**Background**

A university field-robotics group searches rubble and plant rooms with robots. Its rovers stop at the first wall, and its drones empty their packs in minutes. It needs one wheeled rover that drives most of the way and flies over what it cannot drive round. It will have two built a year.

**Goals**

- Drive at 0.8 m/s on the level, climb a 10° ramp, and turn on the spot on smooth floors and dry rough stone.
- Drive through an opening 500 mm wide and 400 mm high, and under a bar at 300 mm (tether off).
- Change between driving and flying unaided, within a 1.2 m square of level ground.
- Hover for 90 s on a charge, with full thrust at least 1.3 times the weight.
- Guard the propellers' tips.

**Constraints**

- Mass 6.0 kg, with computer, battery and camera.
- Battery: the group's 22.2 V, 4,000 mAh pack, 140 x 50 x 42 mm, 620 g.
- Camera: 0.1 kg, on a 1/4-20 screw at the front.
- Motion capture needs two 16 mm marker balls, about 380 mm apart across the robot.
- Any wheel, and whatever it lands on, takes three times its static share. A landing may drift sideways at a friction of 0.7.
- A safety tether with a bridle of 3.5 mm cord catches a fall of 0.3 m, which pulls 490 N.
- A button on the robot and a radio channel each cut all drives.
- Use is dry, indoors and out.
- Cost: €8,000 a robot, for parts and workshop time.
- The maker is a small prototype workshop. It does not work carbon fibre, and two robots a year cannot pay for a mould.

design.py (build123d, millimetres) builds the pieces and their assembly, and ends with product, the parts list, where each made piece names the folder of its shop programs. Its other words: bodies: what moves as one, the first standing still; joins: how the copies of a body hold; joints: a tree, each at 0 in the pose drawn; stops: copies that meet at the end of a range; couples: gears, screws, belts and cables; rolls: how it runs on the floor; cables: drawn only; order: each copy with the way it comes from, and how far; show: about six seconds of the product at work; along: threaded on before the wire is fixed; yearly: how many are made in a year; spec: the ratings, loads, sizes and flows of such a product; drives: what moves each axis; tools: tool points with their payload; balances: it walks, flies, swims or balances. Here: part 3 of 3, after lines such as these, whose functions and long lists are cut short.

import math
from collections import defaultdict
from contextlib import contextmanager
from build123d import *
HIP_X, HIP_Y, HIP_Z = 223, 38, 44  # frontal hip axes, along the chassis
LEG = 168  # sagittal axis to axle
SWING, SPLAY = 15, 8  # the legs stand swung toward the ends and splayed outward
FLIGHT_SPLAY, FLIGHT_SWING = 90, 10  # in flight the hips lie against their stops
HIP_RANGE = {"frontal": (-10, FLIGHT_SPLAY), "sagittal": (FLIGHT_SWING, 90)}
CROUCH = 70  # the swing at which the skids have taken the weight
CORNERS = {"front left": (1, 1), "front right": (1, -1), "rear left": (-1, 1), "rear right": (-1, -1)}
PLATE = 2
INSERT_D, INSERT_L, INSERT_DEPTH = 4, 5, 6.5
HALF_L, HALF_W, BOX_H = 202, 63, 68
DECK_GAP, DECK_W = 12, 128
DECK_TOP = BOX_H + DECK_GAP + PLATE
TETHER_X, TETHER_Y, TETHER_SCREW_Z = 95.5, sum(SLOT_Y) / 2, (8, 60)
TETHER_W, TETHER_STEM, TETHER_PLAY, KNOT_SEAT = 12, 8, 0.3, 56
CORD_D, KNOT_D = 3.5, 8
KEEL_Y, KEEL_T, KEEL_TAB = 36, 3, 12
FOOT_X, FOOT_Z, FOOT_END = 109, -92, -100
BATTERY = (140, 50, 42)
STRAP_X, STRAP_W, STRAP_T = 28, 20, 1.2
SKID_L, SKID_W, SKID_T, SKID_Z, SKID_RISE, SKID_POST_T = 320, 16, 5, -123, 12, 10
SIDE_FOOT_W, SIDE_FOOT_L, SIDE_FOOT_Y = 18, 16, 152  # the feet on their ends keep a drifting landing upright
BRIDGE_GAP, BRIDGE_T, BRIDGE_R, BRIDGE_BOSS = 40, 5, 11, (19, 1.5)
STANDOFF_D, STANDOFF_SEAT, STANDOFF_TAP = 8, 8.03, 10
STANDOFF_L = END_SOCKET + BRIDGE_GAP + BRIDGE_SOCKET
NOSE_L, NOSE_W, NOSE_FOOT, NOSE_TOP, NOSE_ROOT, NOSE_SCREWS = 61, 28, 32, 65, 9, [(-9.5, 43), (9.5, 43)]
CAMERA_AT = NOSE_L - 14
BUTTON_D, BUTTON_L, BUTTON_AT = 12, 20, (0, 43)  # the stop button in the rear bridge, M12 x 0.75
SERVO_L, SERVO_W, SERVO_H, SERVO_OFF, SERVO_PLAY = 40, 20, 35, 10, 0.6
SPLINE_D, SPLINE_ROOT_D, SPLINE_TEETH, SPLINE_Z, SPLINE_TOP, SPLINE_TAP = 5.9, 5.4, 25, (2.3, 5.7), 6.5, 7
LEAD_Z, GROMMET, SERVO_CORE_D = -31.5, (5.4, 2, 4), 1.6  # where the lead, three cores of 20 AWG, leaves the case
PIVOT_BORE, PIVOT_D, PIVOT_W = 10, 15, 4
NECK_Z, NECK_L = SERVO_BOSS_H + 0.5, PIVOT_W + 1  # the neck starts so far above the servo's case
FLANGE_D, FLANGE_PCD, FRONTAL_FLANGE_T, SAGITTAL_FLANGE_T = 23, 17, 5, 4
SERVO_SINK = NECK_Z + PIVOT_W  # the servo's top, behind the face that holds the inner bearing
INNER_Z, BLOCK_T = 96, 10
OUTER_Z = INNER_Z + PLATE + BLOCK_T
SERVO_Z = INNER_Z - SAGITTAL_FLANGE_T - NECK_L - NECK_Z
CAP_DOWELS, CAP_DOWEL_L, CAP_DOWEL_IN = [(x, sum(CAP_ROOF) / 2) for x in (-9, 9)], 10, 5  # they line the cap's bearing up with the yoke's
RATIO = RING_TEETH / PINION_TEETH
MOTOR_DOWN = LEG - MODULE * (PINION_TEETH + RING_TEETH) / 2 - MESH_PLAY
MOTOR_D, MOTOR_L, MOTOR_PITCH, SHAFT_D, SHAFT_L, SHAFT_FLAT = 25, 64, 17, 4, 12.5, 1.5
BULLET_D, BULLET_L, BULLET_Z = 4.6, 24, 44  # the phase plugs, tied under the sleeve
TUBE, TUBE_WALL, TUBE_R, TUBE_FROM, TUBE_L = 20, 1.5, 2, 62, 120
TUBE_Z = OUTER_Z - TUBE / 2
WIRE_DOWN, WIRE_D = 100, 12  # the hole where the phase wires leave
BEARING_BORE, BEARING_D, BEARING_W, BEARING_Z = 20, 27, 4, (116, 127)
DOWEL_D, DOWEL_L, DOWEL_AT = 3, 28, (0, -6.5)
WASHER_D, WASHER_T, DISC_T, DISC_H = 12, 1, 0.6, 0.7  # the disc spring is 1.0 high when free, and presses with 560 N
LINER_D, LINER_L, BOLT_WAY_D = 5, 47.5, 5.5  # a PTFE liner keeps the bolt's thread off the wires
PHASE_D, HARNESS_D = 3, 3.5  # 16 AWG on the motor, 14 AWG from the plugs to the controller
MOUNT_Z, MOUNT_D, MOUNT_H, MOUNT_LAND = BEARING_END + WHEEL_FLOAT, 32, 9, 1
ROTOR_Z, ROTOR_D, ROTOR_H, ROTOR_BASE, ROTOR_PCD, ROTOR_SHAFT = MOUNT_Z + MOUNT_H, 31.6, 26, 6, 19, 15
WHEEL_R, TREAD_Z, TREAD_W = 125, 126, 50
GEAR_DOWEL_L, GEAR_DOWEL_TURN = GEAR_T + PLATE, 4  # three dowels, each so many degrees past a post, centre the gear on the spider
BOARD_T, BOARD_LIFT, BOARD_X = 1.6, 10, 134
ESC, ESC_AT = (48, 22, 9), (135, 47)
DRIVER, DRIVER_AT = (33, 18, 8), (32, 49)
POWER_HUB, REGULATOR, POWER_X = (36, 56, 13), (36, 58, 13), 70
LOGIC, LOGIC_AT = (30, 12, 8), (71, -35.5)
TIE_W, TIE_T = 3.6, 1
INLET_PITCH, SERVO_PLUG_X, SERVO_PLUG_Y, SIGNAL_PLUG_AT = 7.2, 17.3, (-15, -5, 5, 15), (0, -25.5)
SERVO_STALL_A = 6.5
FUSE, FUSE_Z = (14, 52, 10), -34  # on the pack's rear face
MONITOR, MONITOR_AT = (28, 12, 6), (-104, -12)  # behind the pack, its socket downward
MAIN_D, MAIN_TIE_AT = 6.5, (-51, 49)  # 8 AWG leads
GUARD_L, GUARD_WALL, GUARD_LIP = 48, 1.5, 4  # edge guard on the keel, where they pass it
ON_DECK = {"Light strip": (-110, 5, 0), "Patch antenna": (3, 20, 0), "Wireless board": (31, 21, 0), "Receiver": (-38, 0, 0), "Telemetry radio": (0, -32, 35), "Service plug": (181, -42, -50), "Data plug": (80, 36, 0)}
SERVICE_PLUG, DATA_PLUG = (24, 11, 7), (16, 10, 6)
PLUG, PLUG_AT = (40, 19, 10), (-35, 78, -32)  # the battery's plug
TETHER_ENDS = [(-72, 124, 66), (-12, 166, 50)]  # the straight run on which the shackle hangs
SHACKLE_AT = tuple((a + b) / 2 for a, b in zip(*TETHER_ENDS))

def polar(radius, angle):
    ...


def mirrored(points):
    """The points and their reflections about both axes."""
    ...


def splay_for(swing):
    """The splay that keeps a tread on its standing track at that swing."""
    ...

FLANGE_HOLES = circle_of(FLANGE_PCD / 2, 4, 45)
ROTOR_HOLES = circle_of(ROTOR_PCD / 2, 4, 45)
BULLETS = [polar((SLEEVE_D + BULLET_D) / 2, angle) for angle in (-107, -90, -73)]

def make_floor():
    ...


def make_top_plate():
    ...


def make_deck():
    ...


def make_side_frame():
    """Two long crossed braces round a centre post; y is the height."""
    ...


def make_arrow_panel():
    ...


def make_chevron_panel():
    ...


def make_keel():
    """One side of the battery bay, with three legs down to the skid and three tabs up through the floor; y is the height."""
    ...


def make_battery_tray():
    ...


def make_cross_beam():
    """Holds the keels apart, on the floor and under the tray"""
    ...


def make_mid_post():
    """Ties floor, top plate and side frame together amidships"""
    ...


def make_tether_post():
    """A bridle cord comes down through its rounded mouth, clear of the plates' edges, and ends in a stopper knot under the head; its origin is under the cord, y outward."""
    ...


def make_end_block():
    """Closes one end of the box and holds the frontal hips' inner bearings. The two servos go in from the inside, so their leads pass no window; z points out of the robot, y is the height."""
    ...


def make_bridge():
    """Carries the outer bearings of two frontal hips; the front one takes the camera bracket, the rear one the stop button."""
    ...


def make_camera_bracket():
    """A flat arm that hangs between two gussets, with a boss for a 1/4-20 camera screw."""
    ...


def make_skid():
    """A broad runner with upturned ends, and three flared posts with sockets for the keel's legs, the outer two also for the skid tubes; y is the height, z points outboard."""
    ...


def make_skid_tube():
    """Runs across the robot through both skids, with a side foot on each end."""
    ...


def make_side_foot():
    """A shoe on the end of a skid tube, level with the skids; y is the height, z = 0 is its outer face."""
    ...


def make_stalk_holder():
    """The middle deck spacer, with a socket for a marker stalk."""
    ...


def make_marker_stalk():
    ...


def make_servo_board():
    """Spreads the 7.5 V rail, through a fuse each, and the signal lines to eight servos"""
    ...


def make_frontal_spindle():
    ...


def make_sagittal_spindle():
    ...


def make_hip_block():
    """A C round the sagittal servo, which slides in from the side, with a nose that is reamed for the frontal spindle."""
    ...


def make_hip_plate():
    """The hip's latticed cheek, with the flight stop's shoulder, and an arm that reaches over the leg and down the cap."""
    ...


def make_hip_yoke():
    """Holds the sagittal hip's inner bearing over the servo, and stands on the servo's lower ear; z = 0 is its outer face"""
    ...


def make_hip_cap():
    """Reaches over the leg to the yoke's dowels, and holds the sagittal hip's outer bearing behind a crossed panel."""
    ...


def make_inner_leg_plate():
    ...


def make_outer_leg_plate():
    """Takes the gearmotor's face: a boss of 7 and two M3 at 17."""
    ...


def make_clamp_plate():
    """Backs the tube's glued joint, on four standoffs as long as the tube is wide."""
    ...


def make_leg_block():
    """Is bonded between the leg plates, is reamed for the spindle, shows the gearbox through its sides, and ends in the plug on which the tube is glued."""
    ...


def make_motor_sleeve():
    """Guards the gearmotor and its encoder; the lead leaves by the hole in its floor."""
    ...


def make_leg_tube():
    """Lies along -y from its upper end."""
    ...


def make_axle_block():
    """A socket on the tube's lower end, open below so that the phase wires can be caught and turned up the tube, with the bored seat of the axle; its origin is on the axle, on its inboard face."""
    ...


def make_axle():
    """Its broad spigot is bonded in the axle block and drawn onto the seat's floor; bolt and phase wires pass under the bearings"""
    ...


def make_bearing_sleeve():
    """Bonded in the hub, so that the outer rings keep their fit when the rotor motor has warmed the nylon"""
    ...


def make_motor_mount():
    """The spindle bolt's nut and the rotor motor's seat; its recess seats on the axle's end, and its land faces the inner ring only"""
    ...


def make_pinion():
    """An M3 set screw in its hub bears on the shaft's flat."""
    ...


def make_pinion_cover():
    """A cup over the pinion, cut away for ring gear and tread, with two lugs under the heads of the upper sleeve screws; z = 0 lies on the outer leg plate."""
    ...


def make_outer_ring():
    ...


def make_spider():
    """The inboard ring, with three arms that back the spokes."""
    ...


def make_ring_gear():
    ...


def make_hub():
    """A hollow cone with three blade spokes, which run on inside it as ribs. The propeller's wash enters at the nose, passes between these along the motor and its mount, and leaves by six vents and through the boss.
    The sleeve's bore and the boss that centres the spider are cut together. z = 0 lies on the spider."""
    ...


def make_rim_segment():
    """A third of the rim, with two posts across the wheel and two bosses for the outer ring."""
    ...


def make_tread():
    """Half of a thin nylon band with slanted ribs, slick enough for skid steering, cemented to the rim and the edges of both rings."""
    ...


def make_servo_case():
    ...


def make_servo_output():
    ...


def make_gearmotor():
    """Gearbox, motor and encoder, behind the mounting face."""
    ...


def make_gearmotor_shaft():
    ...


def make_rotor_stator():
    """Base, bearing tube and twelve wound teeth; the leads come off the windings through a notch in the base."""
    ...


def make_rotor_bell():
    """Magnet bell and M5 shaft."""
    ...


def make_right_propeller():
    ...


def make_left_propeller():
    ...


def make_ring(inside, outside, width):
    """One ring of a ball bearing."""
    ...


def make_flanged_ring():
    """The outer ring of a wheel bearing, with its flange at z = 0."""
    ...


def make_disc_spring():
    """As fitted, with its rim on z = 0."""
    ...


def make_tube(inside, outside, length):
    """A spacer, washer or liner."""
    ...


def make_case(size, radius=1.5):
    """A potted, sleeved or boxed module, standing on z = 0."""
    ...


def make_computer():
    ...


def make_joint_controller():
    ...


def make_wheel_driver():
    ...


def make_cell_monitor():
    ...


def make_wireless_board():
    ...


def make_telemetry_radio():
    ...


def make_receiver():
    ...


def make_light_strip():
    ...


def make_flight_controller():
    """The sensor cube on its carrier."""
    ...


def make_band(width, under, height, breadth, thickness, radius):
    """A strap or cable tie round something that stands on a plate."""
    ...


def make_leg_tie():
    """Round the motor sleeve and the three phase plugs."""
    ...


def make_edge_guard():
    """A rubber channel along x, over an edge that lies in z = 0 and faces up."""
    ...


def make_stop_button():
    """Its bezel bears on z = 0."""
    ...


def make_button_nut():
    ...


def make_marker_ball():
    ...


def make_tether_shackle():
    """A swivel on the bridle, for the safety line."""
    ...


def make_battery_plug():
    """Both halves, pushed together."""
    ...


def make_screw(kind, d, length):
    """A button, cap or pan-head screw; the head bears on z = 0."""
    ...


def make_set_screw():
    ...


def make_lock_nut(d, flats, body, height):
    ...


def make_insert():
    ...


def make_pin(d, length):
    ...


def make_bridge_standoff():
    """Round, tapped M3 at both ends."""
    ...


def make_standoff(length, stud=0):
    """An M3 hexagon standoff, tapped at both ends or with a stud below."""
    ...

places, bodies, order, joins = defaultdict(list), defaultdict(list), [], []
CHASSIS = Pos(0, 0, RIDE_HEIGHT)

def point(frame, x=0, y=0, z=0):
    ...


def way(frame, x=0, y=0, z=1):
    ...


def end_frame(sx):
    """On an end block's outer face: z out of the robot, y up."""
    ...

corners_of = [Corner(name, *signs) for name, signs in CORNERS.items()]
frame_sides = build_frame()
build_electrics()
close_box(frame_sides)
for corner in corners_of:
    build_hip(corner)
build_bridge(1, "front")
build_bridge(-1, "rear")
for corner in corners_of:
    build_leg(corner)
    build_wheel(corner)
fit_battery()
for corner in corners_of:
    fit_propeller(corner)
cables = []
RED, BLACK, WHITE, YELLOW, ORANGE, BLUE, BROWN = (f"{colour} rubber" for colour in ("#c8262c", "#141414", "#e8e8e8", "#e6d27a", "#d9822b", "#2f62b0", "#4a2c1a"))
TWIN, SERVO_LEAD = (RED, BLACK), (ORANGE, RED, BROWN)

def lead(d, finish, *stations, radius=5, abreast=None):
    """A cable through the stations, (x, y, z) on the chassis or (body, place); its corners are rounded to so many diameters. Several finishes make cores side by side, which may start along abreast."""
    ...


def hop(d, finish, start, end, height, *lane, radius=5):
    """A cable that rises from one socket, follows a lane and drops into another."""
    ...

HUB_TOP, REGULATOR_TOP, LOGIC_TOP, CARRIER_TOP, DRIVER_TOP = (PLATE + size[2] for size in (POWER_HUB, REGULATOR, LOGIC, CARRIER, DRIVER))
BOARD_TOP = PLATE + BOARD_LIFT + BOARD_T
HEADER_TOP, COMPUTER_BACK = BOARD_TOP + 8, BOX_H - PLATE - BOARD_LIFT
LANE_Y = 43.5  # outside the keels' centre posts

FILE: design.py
def wire_leg(c):
    sx, sy, front = c.sx, c.sy, c.sx > 0

    def own(x, y, z):
        return sx * x, sy * y, z

    def on(body, frame, x, y, z):
        return body, point(frame, c.hand * x, y, z)

    def servo_plug(k, height):
        x, y = sx * SERVO_PLUG_X - BOARD_X, sy * SERVO_PLUG_Y[2 + k]
        return (x, y, height), (x, y, BOARD_TOP)

    esc_x, esc_y, esc_z = *ESC_AT, PLATE + ESC[2] / 2
    # three phases: the controller's go down through the floor and by a slack loop to the plugs; the motor's go from there down the leg tube and through the axle
    for k, (x, y) in zip((-1, 0, 1), BULLETS):
        row, under = esc_y - 4.5 - 3.6 * k, y - MOTOR_DOWN
        lead(HARNESS_D, BLACK, own(esc_x + ESC[0] / 2, row, esc_z), own(176, row, esc_z - 3), own(176, row, -14), own(174, row, -72), own(238 + 3.6 * k, 32 - 3.6 * k, -72),
             on(c.leg, c.on_leg, x, under, 28), on(c.leg, c.on_leg, x, under, BULLET_Z), radius=3.2)
        across, up, deep = k * PHASE_D / 2, 7.1 if k else 4.5, TUBE_Z + (1.3 if k else -1.3)  # they lie in a trefoil
        in_tube = [(x, under, BULLET_Z + BULLET_L), (x, under, 79), (k * PHASE_D, -WIRE_DOWN, 79), (k * PHASE_D, -WIRE_DOWN, TUBE_Z + 1), (across, 30 - LEG, deep)]
        in_axle = [(up - 0.4, deep), (up - 0.1, MOUNT_Z + 2.5), (up + 4.3, ROTOR_Z + 0.5), (up + 4.3, ROTOR_Z + ROTOR_BASE + 2)]
        lead(PHASE_D, BLACK, *[on(c.leg, c.on_leg, *spot) for spot in in_tube], *[on(c.leg, c.on_axle, across, *spot) for spot in in_axle], radius=3.1)
    # wheel motor and encoder, six cores
    lead(4, BLACK, on(c.leg, c.on_motor, 0, 0, OUTER_Z - MOTOR_L), on(c.leg, c.on_motor, 0, 0, 18), own(228, 14, -58), own(174, 20, -58), own(174, 20, 30), own(154, 24, 30), own(130, LANE_Y + 5, 30),
         own(DRIVER_AT[0] + 13, DRIVER_AT[1] + 3, 30), own(DRIVER_AT[0] + 13, DRIVER_AT[1] + 3, DRIVER_TOP))
    # sagittal servo: out under the hip, in through the end block
    outlet = SERVO_L / 2 - SERVO_OFF + GROMMET[1]
    inside = [(163, sy * 12, 29), (150, sy * 29, 29), (40, sy * 29, 29), (-60, sy * 29, 54)] if front else [own(174, 9, 48)]
    lead(SERVO_CORE_D, SERVO_LEAD, on(c.hip, c.on_hip, 0, -outlet, SERVO_Z + LEAD_Z), on(c.hip, c.on_hip, 0, -23, SERVO_Z + LEAD_Z), on(c.hip, c.on_hip, 0, -23, 34), own(240, 9, -6), own(214, 7, -12), own(210, 9, 13), own(174, 9, 13),
         *inside, *servo_plug(0, 54 if front else 48), radius=4, abreast=(1, 0, 0))
    # frontal servo
    exit_x, under_top = HALF_L - SERVO_SINK + LEAD_Z, BOX_H - PLATE - 2.6
    inside = [(140, sy * HIP_Y, under_top - 2), (70, sy * HIP_Y, under_top - 3), (30, sy * LANE_Y, under_top - 4), (-66, sy * LANE_Y, under_top - 4)] if front else []
    lead(SERVO_CORE_D, SERVO_LEAD, own(exit_x, HIP_Y, HIP_Z + outlet), own(exit_x, HIP_Y, under_top), *inside, *servo_plug(1, under_top - 4 * front), radius=5.5, abreast=(0, 1, 0))
    # rotor controller: both poles from the hub, and its signal
    for k, colour in enumerate((RED, BLACK)):
        y, height = esc_y - 3.5 + 7 * k, 24 + 5 * k
        lane = [own(72, LANE_Y, height), (-24, sy * LANE_Y, height)] if front else [own(86, y - 1, height + 6)]
        post = (-POWER_X + sx * 15, sy * (5 + 7 * k))
        lead(3.5, colour, own(esc_x - ESC[0] / 2, y, esc_z), own(98, y, esc_z), *lane, (*post, height + (0 if front else 6)), (*post, HUB_TOP))
    lead(1.5, WHITE, own(esc_x - ESC[0] / 2, esc_y, esc_z), own(103, esc_y, esc_z), own(92, esc_y, 34), own(42, 15, 33), own(42, 15, CARRIER_TOP))
    # wheel driver: twin supply lead, and the link for pulses and encoder counts
    hop(1.8, TWIN, own(DRIVER_AT[0] - 13, DRIVER_AT[1] - 4, DRIVER_TOP), (-POWER_X + 7 + 5 * sx, sy * 20, HUB_TOP), 35 if front else 26, *([(-20, sy * LANE_Y)] if front else []))
    hop(2.5, BLUE, own(DRIVER_AT[0], DRIVER_AT[1] + 5, DRIVER_TOP), (BOARD_X - 20, sy * (13 - 5 * sx), HEADER_TOP), 31, *([] if front else [(-14, sy * LANE_Y), (14, sy * LANE_Y)]))


def wire_chassis():
    plug_x, plug_y, plug_z = PLUG_AT
    pack_x, rise_x = -BATTERY[0] / 2, -78
    # main leads: the fuse is bolted to the pack's plus tab; both go round the keel's guarded edge to the plug, then under the tie and up to the hub
    lead(MAIN_D, RED, (pack_x + 2, -19, FUSE_Z), (pack_x - 2, -19, FUSE_Z))
    for k, colour, start in ((1, RED, (pack_x - FUSE[2], 16, FUSE_Z)), (-1, BLACK, (pack_x, 8, FUSE_Z + 13))):
        y, z, lane, over = plug_y + 3.5 * k, plug_z + 3.5 * k, MAIN_TIE_AT[1] + k * MAIN_D / 2, 43.5 + 3.5 * k
        lead(MAIN_D, colour, start, (-107, *start[1:]), (-107, 50, -36 - 3.5 * k), (plug_x - PLUG[0] / 2 - 20, y, z), (plug_x - PLUG[0] / 2, y, z), radius=3.1)
        lead(MAIN_D, colour, (plug_x + PLUG[0] / 2, y, z), (plug_x + 41, y, z), (plug_x + 41, lane, -MAIN_D / 2), (rise_x, lane, -MAIN_D / 2), (rise_x, lane, over), (rise_x, 2 - 4 * k, over), (rise_x, 2 - 4 * k, HUB_TOP), radius=3.1)
    # balance lead and thermistor to the cell monitor, and its alarm to the flight controller
    x, y = MONITOR_AT
    lead(1.2, (RED, WHITE, BLACK), (pack_x, y, -13), (x - 5, y, -15), (x - 5, y, -MONITOR[2]))
    lead(1.2, (WHITE, BLACK), (x + 10, y, -MONITOR[2]), (x + 10, y, -21), (-126, y, -21), (-126, y, 7), (-107, y, 7), (-107, y, 32), (-43, -19, 32), (-43, -19, CARRIER_TOP))
    # hub to both regulators, and the 7.5 V rail
    for k, colour in ((1, RED), (-1, BLACK)):
        hop(3.5, colour, (-POWER_X + 6, -16 + 2 * k, HUB_TOP), (POWER_X - 8, -16 + 2 * k, REGULATOR_TOP), 27, (-42, 2 * k - 26), (42, 2 * k - 26))
        pole = k * INLET_PITCH / 2
        lead(4.5, colour, (POWER_X - 16, 8 + pole, REGULATOR_TOP), (POWER_X - 16, 8 + pole, 42), (10, pole, 44), (-60, pole, 56), (-BOARD_X, pole, 58), (-BOARD_X, pole, BOARD_TOP), radius=3.4)
    x, y = LOGIC_AT
    hop(1.8, TWIN, (-POWER_X, -25, HUB_TOP), (x - 12, y, LOGIC_TOP), 23, (-30, -31), (30, -31))
    # 5 V to joint controller, computer and flight controller
    hop(1.5, TWIN, (x + 12, y, LOGIC_TOP), (BOARD_X + 20, -18, HEADER_TOP), 31)
    lead(1.8, TWIN, (x + 2, y, LOGIC_TOP), (x + 2, y, 26), (x + 2, -20, 36), (x + 2, -20, COMPUTER_BACK - BOARD_T - 7))
    hop(1.5, TWIN, (x - 2, y, LOGIC_TOP), (30, -14, CARRIER_TOP), 36)
    # the stop button's loop to the hub's switch
    lead(1.5, TWIN, (BUTTON_L - HALF_L - BRIDGE_GAP - BRIDGE_T, *BUTTON_AT), (-184, *BUTTON_AT), (-168, -20, 43), (-100, -22, 43), (-POWER_X - 12, -24, 43), (-POWER_X - 12, -24, HUB_TOP))
    # current and voltage signals, the servos' lines with their return, and data
    hop(1.2, (YELLOW, WHITE, BLACK), (-POWER_X + 6, 0, HUB_TOP), (-38, 0, CARRIER_TOP), 34)
    hop(2, WHITE, (38, 0, CARRIER_TOP), (BOARD_X - 20, 0, HEADER_TOP), 30)
    signals = (SIGNAL_PLUG_AT[0] - BOARD_X, SIGNAL_PLUG_AT[1])
    lead(2.4, (WHITE, BLACK), (BOARD_X + 20, -12, HEADER_TOP), (BOARD_X + 20, -12, 35), (135, -26, 33), (30, -27, 33), (-30, -27, 50), (*signals, 50), (*signals, BOARD_TOP), radius=4, abreast=(0, 1, 0))
    lead(2.5, BLUE, (BOARD_X + 18, 2, HEADER_TOP), (BOARD_X + 18, 2, COMPUTER_BACK - BOARD_T))

def wire_deck():
    low, top = DECK_TOP + 2, DECK_TOP + 8
    lead(3, RED, (-40, -15, CARRIER_TOP), (-40, -15, 42), (-66, -47, 50), (-66, -47, top - 2), (-24, -44, top - 3), (-8, -36, low + 2))
    lead(2.5, WHITE, (8, -43.5, low + 2), (29, -51, top), (56, -58, top), (82, -42, top), (76, -18, top + 2), (76, -18, COMPUTER_BACK))
    lead(1.8, (YELLOW, WHITE), (44, 13, low + 1), (66, 5, top), (92, 18, top + 2), (46, 56, top + 5), (22, 48, top + 2), (22, 48, 46), (106, 48, 38), (BOARD_X - 20, 19, 32), (BOARD_X - 20, 19, HEADER_TOP), radius=6)
    lead(1.2, (WHITE, RED, BLACK), (-49, 0, low + 1), (-72, 4, top), (-62, 38, top + 2), (-42, 32, low + 1), (-28, 28, low + 1), (-16, 34, top - 2), (-24, 48, top), (-28, 48, 46), (-28, 16, 40), (-28, 16, CARRIER_TOP), radius=8)
    lead(1.2, BLACK, (14, 27, low + 1), (17.5, 27, low + 1))
    # the receiver's kill channel to the hub's switch, and 5 V to light strip and wireless board
    lead(1.2, (RED, WHITE), (-49, -4, low + 1), (-84, -8, top + 2), (-73, -26, top - 2), (-73, -22, 60), (-73, -22, HUB_TOP), radius=6)
    x, y = LOGIC_AT
    lead(1.2, (YELLOW, BLACK), (-108, -19.5, low - 0.4), (-108, -19.5, top), (-80, -16, top), (-80, -16, 56), (-30, -32, 40), (x + 7, y, 40), (x + 7, y, LOGIC_TOP), radius=5)
    lead(1.5, TWIN, (28, 5, low - 0.4), (28, -12, top - 2), (55, -27, top - 2), (46, -47, top), (46, -47, 24), (x - 7, y, 24), (x - 7, y, LOGIC_TOP))
    x, y, angle = ON_DECK["Service plug"]
    tail = [(x - dx, y - dy, DECK_TOP + SERVICE_PLUG[2] / 2) for dx, dy in (polar(SERVICE_PLUG[0] / 2 + run, angle) for run in (26, 0))]
    lead(3, BLACK, (153, -8, COMPUTER_BACK), (163, -10, 64), (161, -14, 76), *tail, radius=3.4)
    x, y, _ = ON_DECK["Data plug"]
    lead(1.5, (RED, WHITE), (x - DATA_PLUG[0] / 2, y, low + 1), (x - 18, y, low + 1), (50, 48, low + 1), (50, 48, 42), (140, 46, 36), (BOARD_X + 20, 16, 33), (BOARD_X + 20, 16, HEADER_TOP))
    for x, y in mirrored([(TETHER_X, TETHER_Y)]):
        lead(KNOT_D, BLACK, (x, y, KNOT_SEAT - 1.5 * KNOT_D), (x, y, KNOT_SEAT - KNOT_D / 2))
    rear, front = ([[(x, y, z) for z in (KNOT_SEAT - KNOT_D, DECK_TOP - 1, DECK_TOP + 14)] for y in (-TETHER_Y, TETHER_Y)] for x in (-TETHER_X, TETHER_X))
    lead(CORD_D, BLACK, *rear[0], (-98, -10, DECK_TOP + 3), (-102, 66, DECK_TOP + 5), (-94, 96, 78), TETHER_ENDS[0], SHACKLE_AT, radius=9)
    lead(CORD_D, BLACK, *front[0], (94, -10, DECK_TOP + 3), (89, 66, DECK_TOP + 5), (74, 118, 66), (58, 176, 46), (12, 192, 46), TETHER_ENDS[1], SHACKLE_AT, radius=9)
    lead(CORD_D, BLACK, *rear[1], (-84, 84, 80), (-48, 104, 62), (-8, 152, 48), (40, 198, 40), (96, 256, 36), (82, 170, 50), (84, 110, 72), *front[1][::-1], radius=9)


for corner in corners_of:
    wire_leg(corner)
wire_chassis()
wire_deck()


def copies(name, shape):
    return [place * shape for place in places[name]]


def made(name, material, finish):
    return {name: {"folder": name.lower().replace(" ", "_"), "material": material, "finish": finish}}


def unit(name, finish, grams, threads=(), **more):
    return {"bought": name, "finish": finish, "grams": grams, **({"threads": list(threads)} if threads else {}), **more}


def tapped(points, start, end, d=3, pitch=0.5, male=False):
    return [{"male": male, "d": d, "pitch": pitch, "from": [x, y, start], "to": [x, y, end]} for x, y in points]


def standard(name):
    return {"bought": name, "finish": "stainless steel"}


def hip_joint(c, kind, on, moves, frame, axis, pose):
    return {"name": f"{c.name} {kind}", "type": "hinge", "on": on, "moves": moves, "at": point(frame), "axis": axis, "range": [end - pose for end in HIP_RANGE[kind]]}


def spin_joint(name, on, frame):
    return {"name": name, "type": "hinge", "on": on, "moves": name, "at": point(frame), "axis": way(frame)}


def all_legs(**values):
    return {f"{name} {kind}": value for name in CORNERS for kind, value in values.items()}


if __name__ == "__main__":
    assembly = Compound(children=[
        *copies("Floor", make_floor()),  # Floor
        *copies("Top plate", make_top_plate()),  # Top plate
        *copies("Deck", make_deck()),  # Deck
        *copies("Side frame", make_side_frame()),  # Side frame
        *copies("Arrow panel", make_arrow_panel()),  # Arrow panel
        *copies("Chevron panel", make_chevron_panel()),  # Chevron panel
        *copies("Keel", make_keel()),  # Keel
        *copies("Battery tray", make_battery_tray()),  # Battery tray
        *copies("Cross beam", make_cross_beam()),  # Cross beam
        *copies("Mid post", make_mid_post()),  # Mid post
        *copies("Tether post", make_tether_post()),  # Tether post
        *copies("End block", make_end_block()),  # End block
        *copies("Bridge", make_bridge()),  # Bridge
        *copies("Camera bracket", make_camera_bracket()),  # Camera bracket
        *copies("Skid", make_skid()),  # Skid
        *copies("Skid tube", make_skid_tube()),  # Skid tube
        *copies("Side foot", make_side_foot()),  # Side foot
        *copies("Stalk holder", make_stalk_holder()),  # Stalk holder
        *copies("Marker stalk", make_marker_stalk()),  # Marker stalk
        *copies("Servo board", make_servo_board()),  # Servo board
        *copies("Frontal spindle", make_frontal_spindle()),  # Frontal spindle
        *copies("Sagittal spindle", make_sagittal_spindle()),  # Sagittal spindle
        *copies("Hip block", make_hip_block()),  # Hip block
        *copies("Hip plate", make_hip_plate()),  # Hip plate
        *copies("Hip yoke", make_hip_yoke()),  # Hip yoke
        *copies("Hip cap", make_hip_cap()),  # Hip cap
        *copies("Inner leg plate", make_inner_leg_plate()),  # Inner leg plate
        *copies("Outer leg plate", make_outer_leg_plate()),  # Outer leg plate
        *copies("Clamp plate", make_clamp_plate()),  # Clamp plate
        *copies("Leg block", make_leg_block()),  # Leg block
        *copies("Motor sleeve", make_motor_sleeve()),  # Motor sleeve
        *copies("Leg tube", make_leg_tube()),  # Leg tube
        *copies("Axle block", make_axle_block()),  # Axle block
        *copies("Axle", make_axle()),  # Axle
        *copies("Bearing sleeve", make_bearing_sleeve()),  # Bearing sleeve
        *copies("Motor mount", make_motor_mount()),  # Motor mount
        *copies("Pinion", make_pinion()),  # Pinion
        *copies("Pinion cover", make_pinion_cover()),  # Pinion cover
        *copies("Hub", make_hub()),  # Hub
        *copies("Spider", make_spider()),  # Spider
        *copies("Ring gear", make_ring_gear()),  # Ring gear
        *copies("Rim segment", make_rim_segment()),  # Rim segment
        *copies("Outer ring", make_outer_ring()),  # Outer ring
        *copies("Tread", make_tread()),  # Tread
        *copies("Servo case", make_servo_case()),  # Servo case
        *copies("Servo output", make_servo_output()),  # Servo output
        *copies("Gearmotor", make_gearmotor()),  # Gearmotor
        *copies("Gearmotor shaft", make_gearmotor_shaft()),  # Gearmotor shaft
        *copies("Rotor stator", make_rotor_stator()),  # Rotor stator
        *copies("Rotor bell", make_rotor_bell()),  # Rotor bell
        *copies("Right propeller", make_right_propeller()),  # Right propeller
        *copies("Left propeller", make_left_propeller()),  # Left propeller
        *copies("Flight controller", make_flight_controller()),  # Flight controller
        *copies("Joint controller", make_joint_controller()),  # Joint controller
        *copies("Computer", make_computer()),  # Computer
        *copies("Wheel driver", make_wheel_driver()),  # Wheel driver
        *copies("Wireless board", make_wireless_board()),  # Wireless board
        *copies("Receiver", make_receiver()),  # Receiver
        *copies("Telemetry radio", make_telemetry_radio()),  # Telemetry radio
        *copies("Light strip", make_light_strip()),  # Light strip
        *copies("Marker ball", make_marker_ball()),  # Marker ball
        *copies("Insert", make_insert()),  # Insert
        *copies("Set screw", make_set_screw()),  # Set screw
        *copies("Wheel outer ring", make_flanged_ring()),  # Wheel outer ring
        *copies("Wheel inner ring", make_ring(BEARING_BORE, 22.6, BEARING_W)),  # Wheel inner ring
        *copies("Pivot outer ring", make_ring(11.7, PIVOT_D, PIVOT_W)),  # Pivot outer ring
        *copies("Pivot inner ring", make_ring(PIVOT_BORE, 11.6, PIVOT_W)),  # Pivot inner ring
        *copies("Battery", make_case(BATTERY, 2)),  # Battery
        *copies("Battery strap", make_band(BATTERY[1], PLATE, BATTERY[2], STRAP_W, STRAP_T, 1.5)),  # Battery strap
        *copies("Cable tie", make_band(ESC[1], PLATE, ESC[2], TIE_W, TIE_T, 0.4)),  # Cable tie
        *copies("Power hub", make_case(POWER_HUB)),  # Power hub
        *copies("Regulator", make_case(REGULATOR)),  # Regulator
        *copies("Logic regulator", make_case(LOGIC)),  # Logic regulator
        *copies("Rotor controller", make_case(ESC, 2.5)),  # Rotor controller
        *copies("Patch antenna", make_case((22, 24, 6), 1)),  # Patch antenna
        *copies("Bridge standoff", make_bridge_standoff()),  # Bridge standoff
        *copies("Clamp standoff", make_standoff(TUBE)),  # Clamp standoff
        *copies("Board standoff", make_standoff(BOARD_LIFT)),  # Board standoff
        *copies("Deck standoff", make_standoff(DECK_GAP, 6)),  # Deck standoff
        *copies("Screw M3x6", make_screw("button", 3, 6)),  # Screw M3x6
        *copies("Screw M3x8", make_screw("button", 3, 8)),  # Screw M3x8
        *copies("Screw M3x10", make_screw("button", 3, 10)),  # Screw M3x10
        *copies("Screw M3x16", make_screw("button", 3, 16)),  # Screw M3x16
        *copies("Screw M3x18", make_screw("button", 3, 18)),  # Screw M3x18
        *copies("Screw M3x20", make_screw("button", 3, 20)),  # Screw M3x20
        *copies("Forming screw 9.5", make_screw("pan", 2.9, 9.5)),  # Forming screw 9.5
        *copies("Forming screw 13", make_screw("pan", 2.9, 13)),  # Forming screw 13
        *copies("Forming screw 16", make_screw("pan", 2.9, 16)),  # Forming screw 16
        *copies("Cap screw M3x30", make_screw("cap", 3, 30)),  # Cap screw M3x30
        *copies("Cap screw M3x35", make_screw("cap", 3, 35)),  # Cap screw M3x35
        *copies("Cap screw M3x50", make_screw("cap", 3, 50)),  # Cap screw M3x50
        *copies("Spindle bolt", make_screw("cap", 4, 55)),  # Spindle bolt
        *copies("Lock nut M3", make_lock_nut(3, 5.5, 2.4, 4)),  # Lock nut M3
        *copies("Lock nut M5", make_lock_nut(5, 8, 4.7, 6.2)),  # Lock nut M5
        *copies("Dowel", make_pin(DOWEL_D, DOWEL_L)),  # Dowel
        *copies("Gear dowel", make_pin(DOWEL_D, GEAR_DOWEL_L)),  # Gear dowel
        *copies("Cap dowel", make_pin(DOWEL_D, CAP_DOWEL_L)),  # Cap dowel
        *copies("Phase plug", make_pin(BULLET_D, BULLET_L)),  # Phase plug
        *copies("Stop button", make_stop_button()),  # Stop button
        *copies("Button nut", make_button_nut()),  # Button nut
        *copies("Edge guard", make_edge_guard()),  # Edge guard
        *copies("Battery plug", make_battery_plug()),  # Battery plug
        *copies("Service plug", make_case(SERVICE_PLUG)),  # Service plug
        *copies("Data plug", make_case(DATA_PLUG, 0.5)),  # Data plug
        *copies("Tether shackle", make_tether_shackle()),  # Tether shackle
        *copies("Main fuse", make_case(FUSE, 2)),  # Main fuse
        *copies("Cell monitor", make_cell_monitor()),  # Cell monitor
        *copies("Main lead tie", make_band(2 * MAIN_D, PLATE + MAIN_D, 0, TIE_W, TIE_T, 0.4)),  # Main lead tie
        *copies("Leg tie", make_leg_tie()),  # Leg tie
        *copies("Spindle spring", make_disc_spring()),  # Spindle spring
        *copies("Washer M4", make_tube(4.3, WASHER_D, WASHER_T)),  # Washer M4
        *copies("Wire liner", make_tube(4.1, LINER_D, LINER_L)),  # Wire liner
    ])

CARBON, NYLON, ANODISED = "#2b2b2d plastic", "#1f2022 plastic", "black anodised"
# The servos are a slow, high-torque type, chosen for the hips' loads
SERVO = f"standard brushless serial servo 7.4 V 6.4 N m, 180 degrees of travel, {SERVO_STALL_A} A at stall, steel gears, potentiometer feedback, overload and heat cut-back, current and temperature telemetry"
GEARMOTOR = "geared DC motor 25D 9.7:1 12 V 1000 rpm, 48 counts a turn"
OUTRUNNER = "brushless outrunner motor 2514 1500 rpm/V 22.2 V 50 A, open base with lead notch, 250 mm leads"
WHEEL_BEARING = "flanged ball bearing F6704-2Z 20 x 27 x 4"
PIVOT_BEARING = "ball bearing 6700-2Z 10 x 15 x 4"
ROUTED = ["Floor", "Top plate", "Deck", "Side frame", "Battery tray", "Inner leg plate", "Outer leg plate", "Clamp plate", "Spider", "Outer ring"]
SINTERED = ["End block", "Mid post", "Cross beam", "Bridge", "Camera bracket", "Stalk holder", "Tether post", "Hip block", "Hip yoke", "Hip cap", "Leg block", "Motor sleeve", "Pinion cover", "Axle block", "Hub", "Rim segment"]
ONE = [(0, 0)]

product = {
    "name": "M4 Morphobot, wheeled flying rover",
    "yearly": 2,
    "pieces": {
        **{k: v for name in ROUTED + ["Leg tube", "Marker stalk"] for k, v in made(name, "phenolic laminate", CARBON).items()},
        **{k: v for name in SINTERED for k, v in made(name, "PA12", NYLON).items()},
        **made("Keel", "aluminium 6061-T6", ANODISED),
        **made("Hip plate", "aluminium 6061-T6", ANODISED),
        **made("Skid", "PETG", NYLON),
        **made("Side foot", "PETG", NYLON),
        **made("Skid tube", "aluminium 6061-T6", ANODISED),
        **made("Arrow panel", "PET", "#ec7a14 plastic"),
        **made("Chevron panel", "PET", "#17a5dc plastic"),
        **made("Tread", "PA12", "#2e2f31 plastic"),
        **made("Ring gear", "acetal (POM)", "black plastic"),
        **made("Pinion", "brass C360", "brass"),
        **made("Axle", "aluminium 7075-T6", "aluminium"),
        **made("Bearing sleeve", "aluminium 7075-T6", "aluminium"),
        **{name: {**piece, "threads": tapped(FLANGE_HOLES, NECK_L + flange, NECK_L)}
           for kind, flange in (("Frontal", FRONTAL_FLANGE_T), ("Sagittal", SAGITTAL_FLANGE_T)) for name, piece in made(f"{kind} spindle", "aluminium 7075-T6", "aluminium").items()},
        **made("Motor mount", "aluminium 7075-T6", "aluminium"),
        **made("Servo board", "FR4", "green"),
        "Servo case": unit(SERVO, "black plastic", 76.5),
        "Servo output": unit(SERVO, "steel", 2.5, tapped(ONE, SPLINE_TOP, SPLINE_TOP - SPLINE_TAP)),
        "Gearmotor": unit(GEARMOTOR, "steel", 93, tapped([(-MOTOR_PITCH / 2, 0), (MOTOR_PITCH / 2, 0)], 0, -6)),
        "Gearmotor shaft": unit(GEARMOTOR, "steel", 2),
        "Rotor stator": unit(OUTRUNNER, "copper", 40, tapped(ROTOR_HOLES, 0, 5.5)),
        "Rotor bell": unit(OUTRUNNER, "#1d5f9e paint", 28, tapped(ONE, ROTOR_H + ROTOR_SHAFT, ROTOR_H + 4, 5, 0.8, True)),
        "Right propeller": unit("propeller 8 x 4.5, two blades, right-hand", "#26272a plastic", 9, material="PA6-GF30"),
        "Left propeller": unit("propeller 8 x 4.5, two blades, left-hand", "#26272a plastic", 9, material="PA6-GF30"),
        "Wheel outer ring": unit(WHEEL_BEARING, "steel", 3.9),
        "Wheel inner ring": unit(WHEEL_BEARING, "steel", 2.5),
        "Pivot outer ring": unit(PIVOT_BEARING, "steel", 1.3),
        "Pivot inner ring": unit(PIVOT_BEARING, "steel", 0.7),
        "Battery": unit("lithium-polymer battery pack 6S 22.2 V 4000 mAh 60C with balance lead", "#1b1b1d plastic", 620),
        "Battery strap": unit("hook-and-loop strap 20 x 250", "black fabric", 5, material="fabric"),
        **{name: unit("cable tie 3.6 x 140", "black plastic", 0.5, material="PA6", flexible=True) for name in ("Cable tie", "Main lead tie", "Leg tie")},
        "Wire liner": unit(f"PTFE sleeving 4.1 x {LINER_D}, cut to {LINER_L}", "white plastic", 0.6),
        "Edge guard": unit(f"self-adhesive rubber edge guard for {KEEL_T} mm sheet, cut to {GUARD_L}", "black rubber", 1, material="rubber EPDM"),
        "Phase plug": unit("3.5 mm bullet plug and socket, 60 A, sleeved", "black plastic", 2),
        "Main fuse": unit("slow MIDI fuse 32 V 120 A, bolted to the pack's plus tab and sleeved", "black plastic", 18),
        "Cell monitor": unit("6S cell monitor board with pack thermistor and under-voltage alarm", "#1f6b3a plastic", 4),
        "Power hub": unit("power distribution hub 22.2 V 200 A with MOSFET main switch, pre-charge, stop and radio kill inputs, current and voltage sensor and fused auxiliary outputs", "#b3202a plastic", 65),
        "Stop button": unit("latching stop button 12 mm, normally closed, 24 V 1 A", "#c0281e plastic", 6, tapped(ONE, -BUTTON_L, 0, BUTTON_D, 0.75, True)),
        "Button nut": unit("panel nut M12 x 0.75", "stainless steel", 1.3, tapped(ONE, 0, 3, BUTTON_D, 0.75)),
        "Regulator": unit("step-down regulator 22.2 V to 7.5 V, 40 A lasting, 60 A peak", "#1f4f9a plastic", 70),
        "Logic regulator": unit("step-down regulator 22.2 V to 5 V 6 A", "#1f4f9a plastic", 8),
        "Rotor controller": unit("brushless speed controller 6S 60 A, its current limit set to 50 A", "#b3202a plastic", 27),
        "Wheel driver": unit("H-bridge motor driver board 6.5 to 40 V 13 A with current sense and limit", "#1f6b3a plastic", 7),
        "Flight controller": unit("flight controller with three inertial units, on its carrier, 5 V", "#e8821e plastic", 73),
        "Joint controller": unit("dual-core microcontroller on a breakout board, 5 V", "#0f6f78 plastic", 42),
        "Computer": unit("graphics-processor computer board 100 x 80 with heat sink, 5 V 10 W", "#232427 plastic", 140),
        "Wireless board": unit("wireless network module with memory card, 5 V", "#1a1a1a plastic", 10),
        "Patch antenna": unit("ceramic patch antenna 22 x 24", "#e3cc94 plastic", 12),
        "Receiver": unit("radio control receiver 2.4 GHz 5 V", "#6fa7a8 plastic", 4),
        "Telemetry radio": unit("telemetry radio module 5 V", "#3d6f9e plastic", 12),
        "Light strip": unit("LED strip 5 V 1 W, self-adhesive", "white plastic", 4),
        "Battery plug": unit("EC5 battery plug and socket for 8 AWG, 120 A lasting, 200 A for 10 s", "#2447a8 plastic", 12),
        "Service plug": unit("USB service plug", "#b9b9bc plastic", 4),
        "Data plug": unit("wire-to-wire plug for the joint controller's serial port", "white plastic", 1),
        "Tether shackle": unit("swivel shackle for 3.5 cord", "black plastic", 8),
        "Marker ball": unit("reflective tracking marker ball 16", "#f4efe6 plastic", 2),
        "Bridge standoff": unit(f"round aluminium standoff {STANDOFF_D} x {STANDOFF_L}, M3 at both ends", "aluminium", 7, tapped(ONE, 0, STANDOFF_TAP) + tapped(ONE, STANDOFF_L, STANDOFF_L - STANDOFF_TAP), material="aluminium 6061-T6"),
        "Clamp standoff": unit("aluminium standoff M3 x 20, tapped through", "aluminium", 0.8, tapped(ONE, 0, TUBE), material="aluminium 6061-T6"),
        "Board standoff": unit("brass standoff M3 x 10, tapped through", "brass", 1.2, tapped(ONE, 0, BOARD_LIFT), material="brass C360"),
        "Deck standoff": unit("brass standoff M3 x 12 with stud", "brass", 2, tapped(ONE, DECK_GAP, 4) + tapped(ONE, 0, -6, male=True), material="brass C360"),
        **{f"Screw M3x{length}": standard(f"ISO7380 M3x{length}") for length in (6, 8, 10, 16, 18, 20)},
        **{f"Forming screw {length}": standard(f"TAPPING 2.9x{length}") for length in (9.5, 13, 16)},
        **{f"Cap screw M3x{length}": standard(f"ISO4762 M3x{length}") for length in (30, 35, 50)},
        "Spindle bolt": standard("ISO4762 M4x55"),
        "Spindle spring": unit("disc spring 12 x 4.2 x 0.6, free height 1.0", "blackened steel", 0.5, material="spring steel"),
        "Washer M4": unit("wide washer 4.3 x 12 x 1", "stainless steel", 0.8, material="stainless steel 304"),
        "Set screw": {"bought": "ISO4026 M3x4"},
        "Lock nut M3": standard("ISO10511 M3"),
        "Lock nut M5": standard("ISO7040 M5"),
        "Insert": {"bought": f"INSERT M3x{INSERT_L}"},
        "Cap dowel": {"bought": f"ISO2338 {DOWEL_D}x{CAP_DOWEL_L}"},
        "Gear dowel": {"bought": f"ISO2338 {DOWEL_D}x{GEAR_DOWEL_L}"},
        "Dowel": {"bought": f"ISO2338 {DOWEL_D}x{DOWEL_L}"},
    },
    "bodies": dict(bodies),
    "joins": joins,
    "joints": [joint for c in corners_of for joint in (
        hip_joint(c, "frontal", "chassis", c.hip, c.pivot, way(c.pivot), SPLAY),
        hip_joint(c, "sagittal", c.hip, c.leg, c.on_hip * Pos(0, 0, INNER_Z), way(c.on_hip, 0, 0, -c.hand), SWING),
        spin_joint(c.wheel, c.leg, c.on_axle * Pos(0, 0, TREAD_Z)),
        spin_joint(c.pinion, c.leg, c.on_motor * Pos(0, 0, OUTER_Z)),
        spin_joint(c.rotor, c.leg, c.on_axle * Pos(0, 0, ROTOR_Z + ROTOR_H)),
    )],
    "stops": [{"joint": f"{c.name} frontal", "at": FLIGHT_SPLAY - SPLAY, "between": [c.parts["cheek"], c.parts["stop"]]} for c in corners_of],
    "couples": [{"follows": c.pinion, "drive": c.wheel, "ratio": -RATIO, "between": [c.parts["pinion"], c.parts["gear"]]} for c in corners_of],
    # Servos last at a third of their stall. Wheels: 0.38 N m stall and 1000 rpm, through 14:1 at 90%. Rotors: 6.4 mN m an ampere, at 28 and 50 A.
    # Frontal and sagittal servo, N m: standing 1.2 and 0.4; on two wheels 3.1 and 1.1; turning on the spot 2.1 and 1.9 (friction 0.4), on rough stone 2.8 and 3.0 (0.7), and there on two wheels 6.3 each.
    #   So the hips are the suspension: the joint controller reads the servos' currents, lowers a leg that carries nothing, and turns on the spot only on four wheels.
    #   While the legs hang, it holds each wheel to 2 N m by the driver's current limit, which is 5.7 at most on a sagittal servo; it crouches onto the skids when a servo runs hot.
    #   In flight the stop takes the thrust, 1.6 N m in hover and 2.7 at most. A hip bearing carries 200 N at most, of a static rating of 435.
    # Hover is short-time duty: 15.5 N, 0.22 N m and 35 A on each rotor, a quarter over its lasting rating, for the two minutes of a charge; the motors cool before the next flight.
    "drives": [drive for c in corners_of for drive in (
        {"joint": f"{c.name} frontal", "by": c.parts["frontal"], "rated": 2.1, "peak": 6.4, "speed": 300, "brake": False},
        {"joint": f"{c.name} sagittal", "by": c.parts["sagittal"], "rated": 2.1, "peak": 6.4, "speed": 300, "brake": False},
        {"joint": c.wheel, "by": c.parts["wheel"], "rated": 1.2, "peak": 4.8, "speed": 428, "brake": False},
        {"joint": c.rotor, "by": c.parts["rotor"], "rated": 0.18, "peak": 0.32, "speed": 120000, "brake": False},
    )],
    "tools": [{"on": "Camera bracket-1", "at": point(end_frame(1), 0, NOSE_FOOT, BRIDGE_GAP + BRIDGE_T + CAMERA_AT), "payload_kg": 0.1}],
    "balances": True,
    "rolls": {"along": [1, 0, 0], "wheels": [[c.wheel, *c.parts["tread"]] for c in corners_of]},
    # Rails:
    #   22.2 V, 80 to 110 A in hover, since the controllers then pass part of the voltage: pack, slow 120 A fuse on the pack, 8 AWG leads, plug, power hub. The flight controller allows 200 A for 10 s, then holds 120 A.
    #     Behind the hub's switch, which pre-charges them: four rotor controllers (limited to 50 A each, which is 22 N) and, on fused outputs,
    #     four wheel drivers (5 A each at stall, duty held to 12 V) and the servo regulator (20 A). Before the switch, fused at 3 A: the logic regulator
    #   7.5 V, 52 A with all servos stalled: regulator, 12 AWG leads, 60 A inlet of the servo board; for each servo a latched 8.5 A plug and a 20 AWG lead, which an 8 A fuse guards
    #   5 V, 6 A: logic regulator to computer, joint controller, flight controller, wireless board and light strip; the flight controller feeds receiver and telemetry radio
    # Rotor motor: three phase wires, with plugs at the leg, from its rotor controller, which the flight controller commands
    # Wheel motor and encoder: six-core lead to its wheel driver, and on to the joint controller
    # Servo with its potentiometer: three-core lead to the servo board, and on to the joint controller. The signal core is a two-way serial line, which reports angle, current and temperature;
    #   the servo itself cuts its torque back after 2 s of stall, or at 70 C
    # Pack: balance lead and thermistor to the cell monitor, whose alarm makes the flight controller land and stop at 3.5 V a cell or 60 C
    # Stop: the stop button, or the receiver's kill channel, opens the hub's switch by a lead of its own and cuts all drives; there are no brakes.
    #   The pack is plugged in with the button pressed. If the transmitter's signal is lost, the switch stays shut: the robot lands or halts, and then disarms.
    "cables": cables,
    "order": order,
    "show": [
        {"move": {"roll": 300}, "seconds": 1.3},
        *[{"move": all_legs(sagittal=swing - SWING, frontal=round(splay_for(swing) - SPLAY, 1)), "seconds": 0.5, "steady": True} for swing in (35, 55, CROUCH)],
        {"move": all_legs(frontal=45 - SPLAY), "seconds": 0.7},
        {"move": all_legs(frontal=FLIGHT_SPLAY - SPLAY, sagittal=FLIGHT_SWING - SWING), "seconds": 1.2},
        {"move": {c.rotor: c.hand * 2160 for c in corners_of}, "seconds": 2, "steady": True},
    ],
    "spec": {"grams": 6000, "volts": 22.2, "loads": [
        {"on": "Rotor bell-1", "newtons": 22, "way": way(corners_of[0].on_axle)},
        {"on": "Tread-1", "newtons": 45, "way": [0, 0, 1]},
        {"on": "Skid-1", "newtons": 90, "way": [0, 0, 1]},
        {"on": "Side foot-1", "newtons": 90, "way": [0, 0, 1]},
        {"on": "Side foot-1", "newtons": 63, "way": [0, 1, 0], "at": point(CHASSIS, -FOOT_X, SIDE_FOOT_L / 2 - SIDE_FOOT_Y, SKID_Z)},
        {"on": "Tether post-1", "newtons": 245, "way": [0, 0, 1], "at": point(CHASSIS, -TETHER_X, -TETHER_Y, KNOT_SEAT)},
    ]},
}
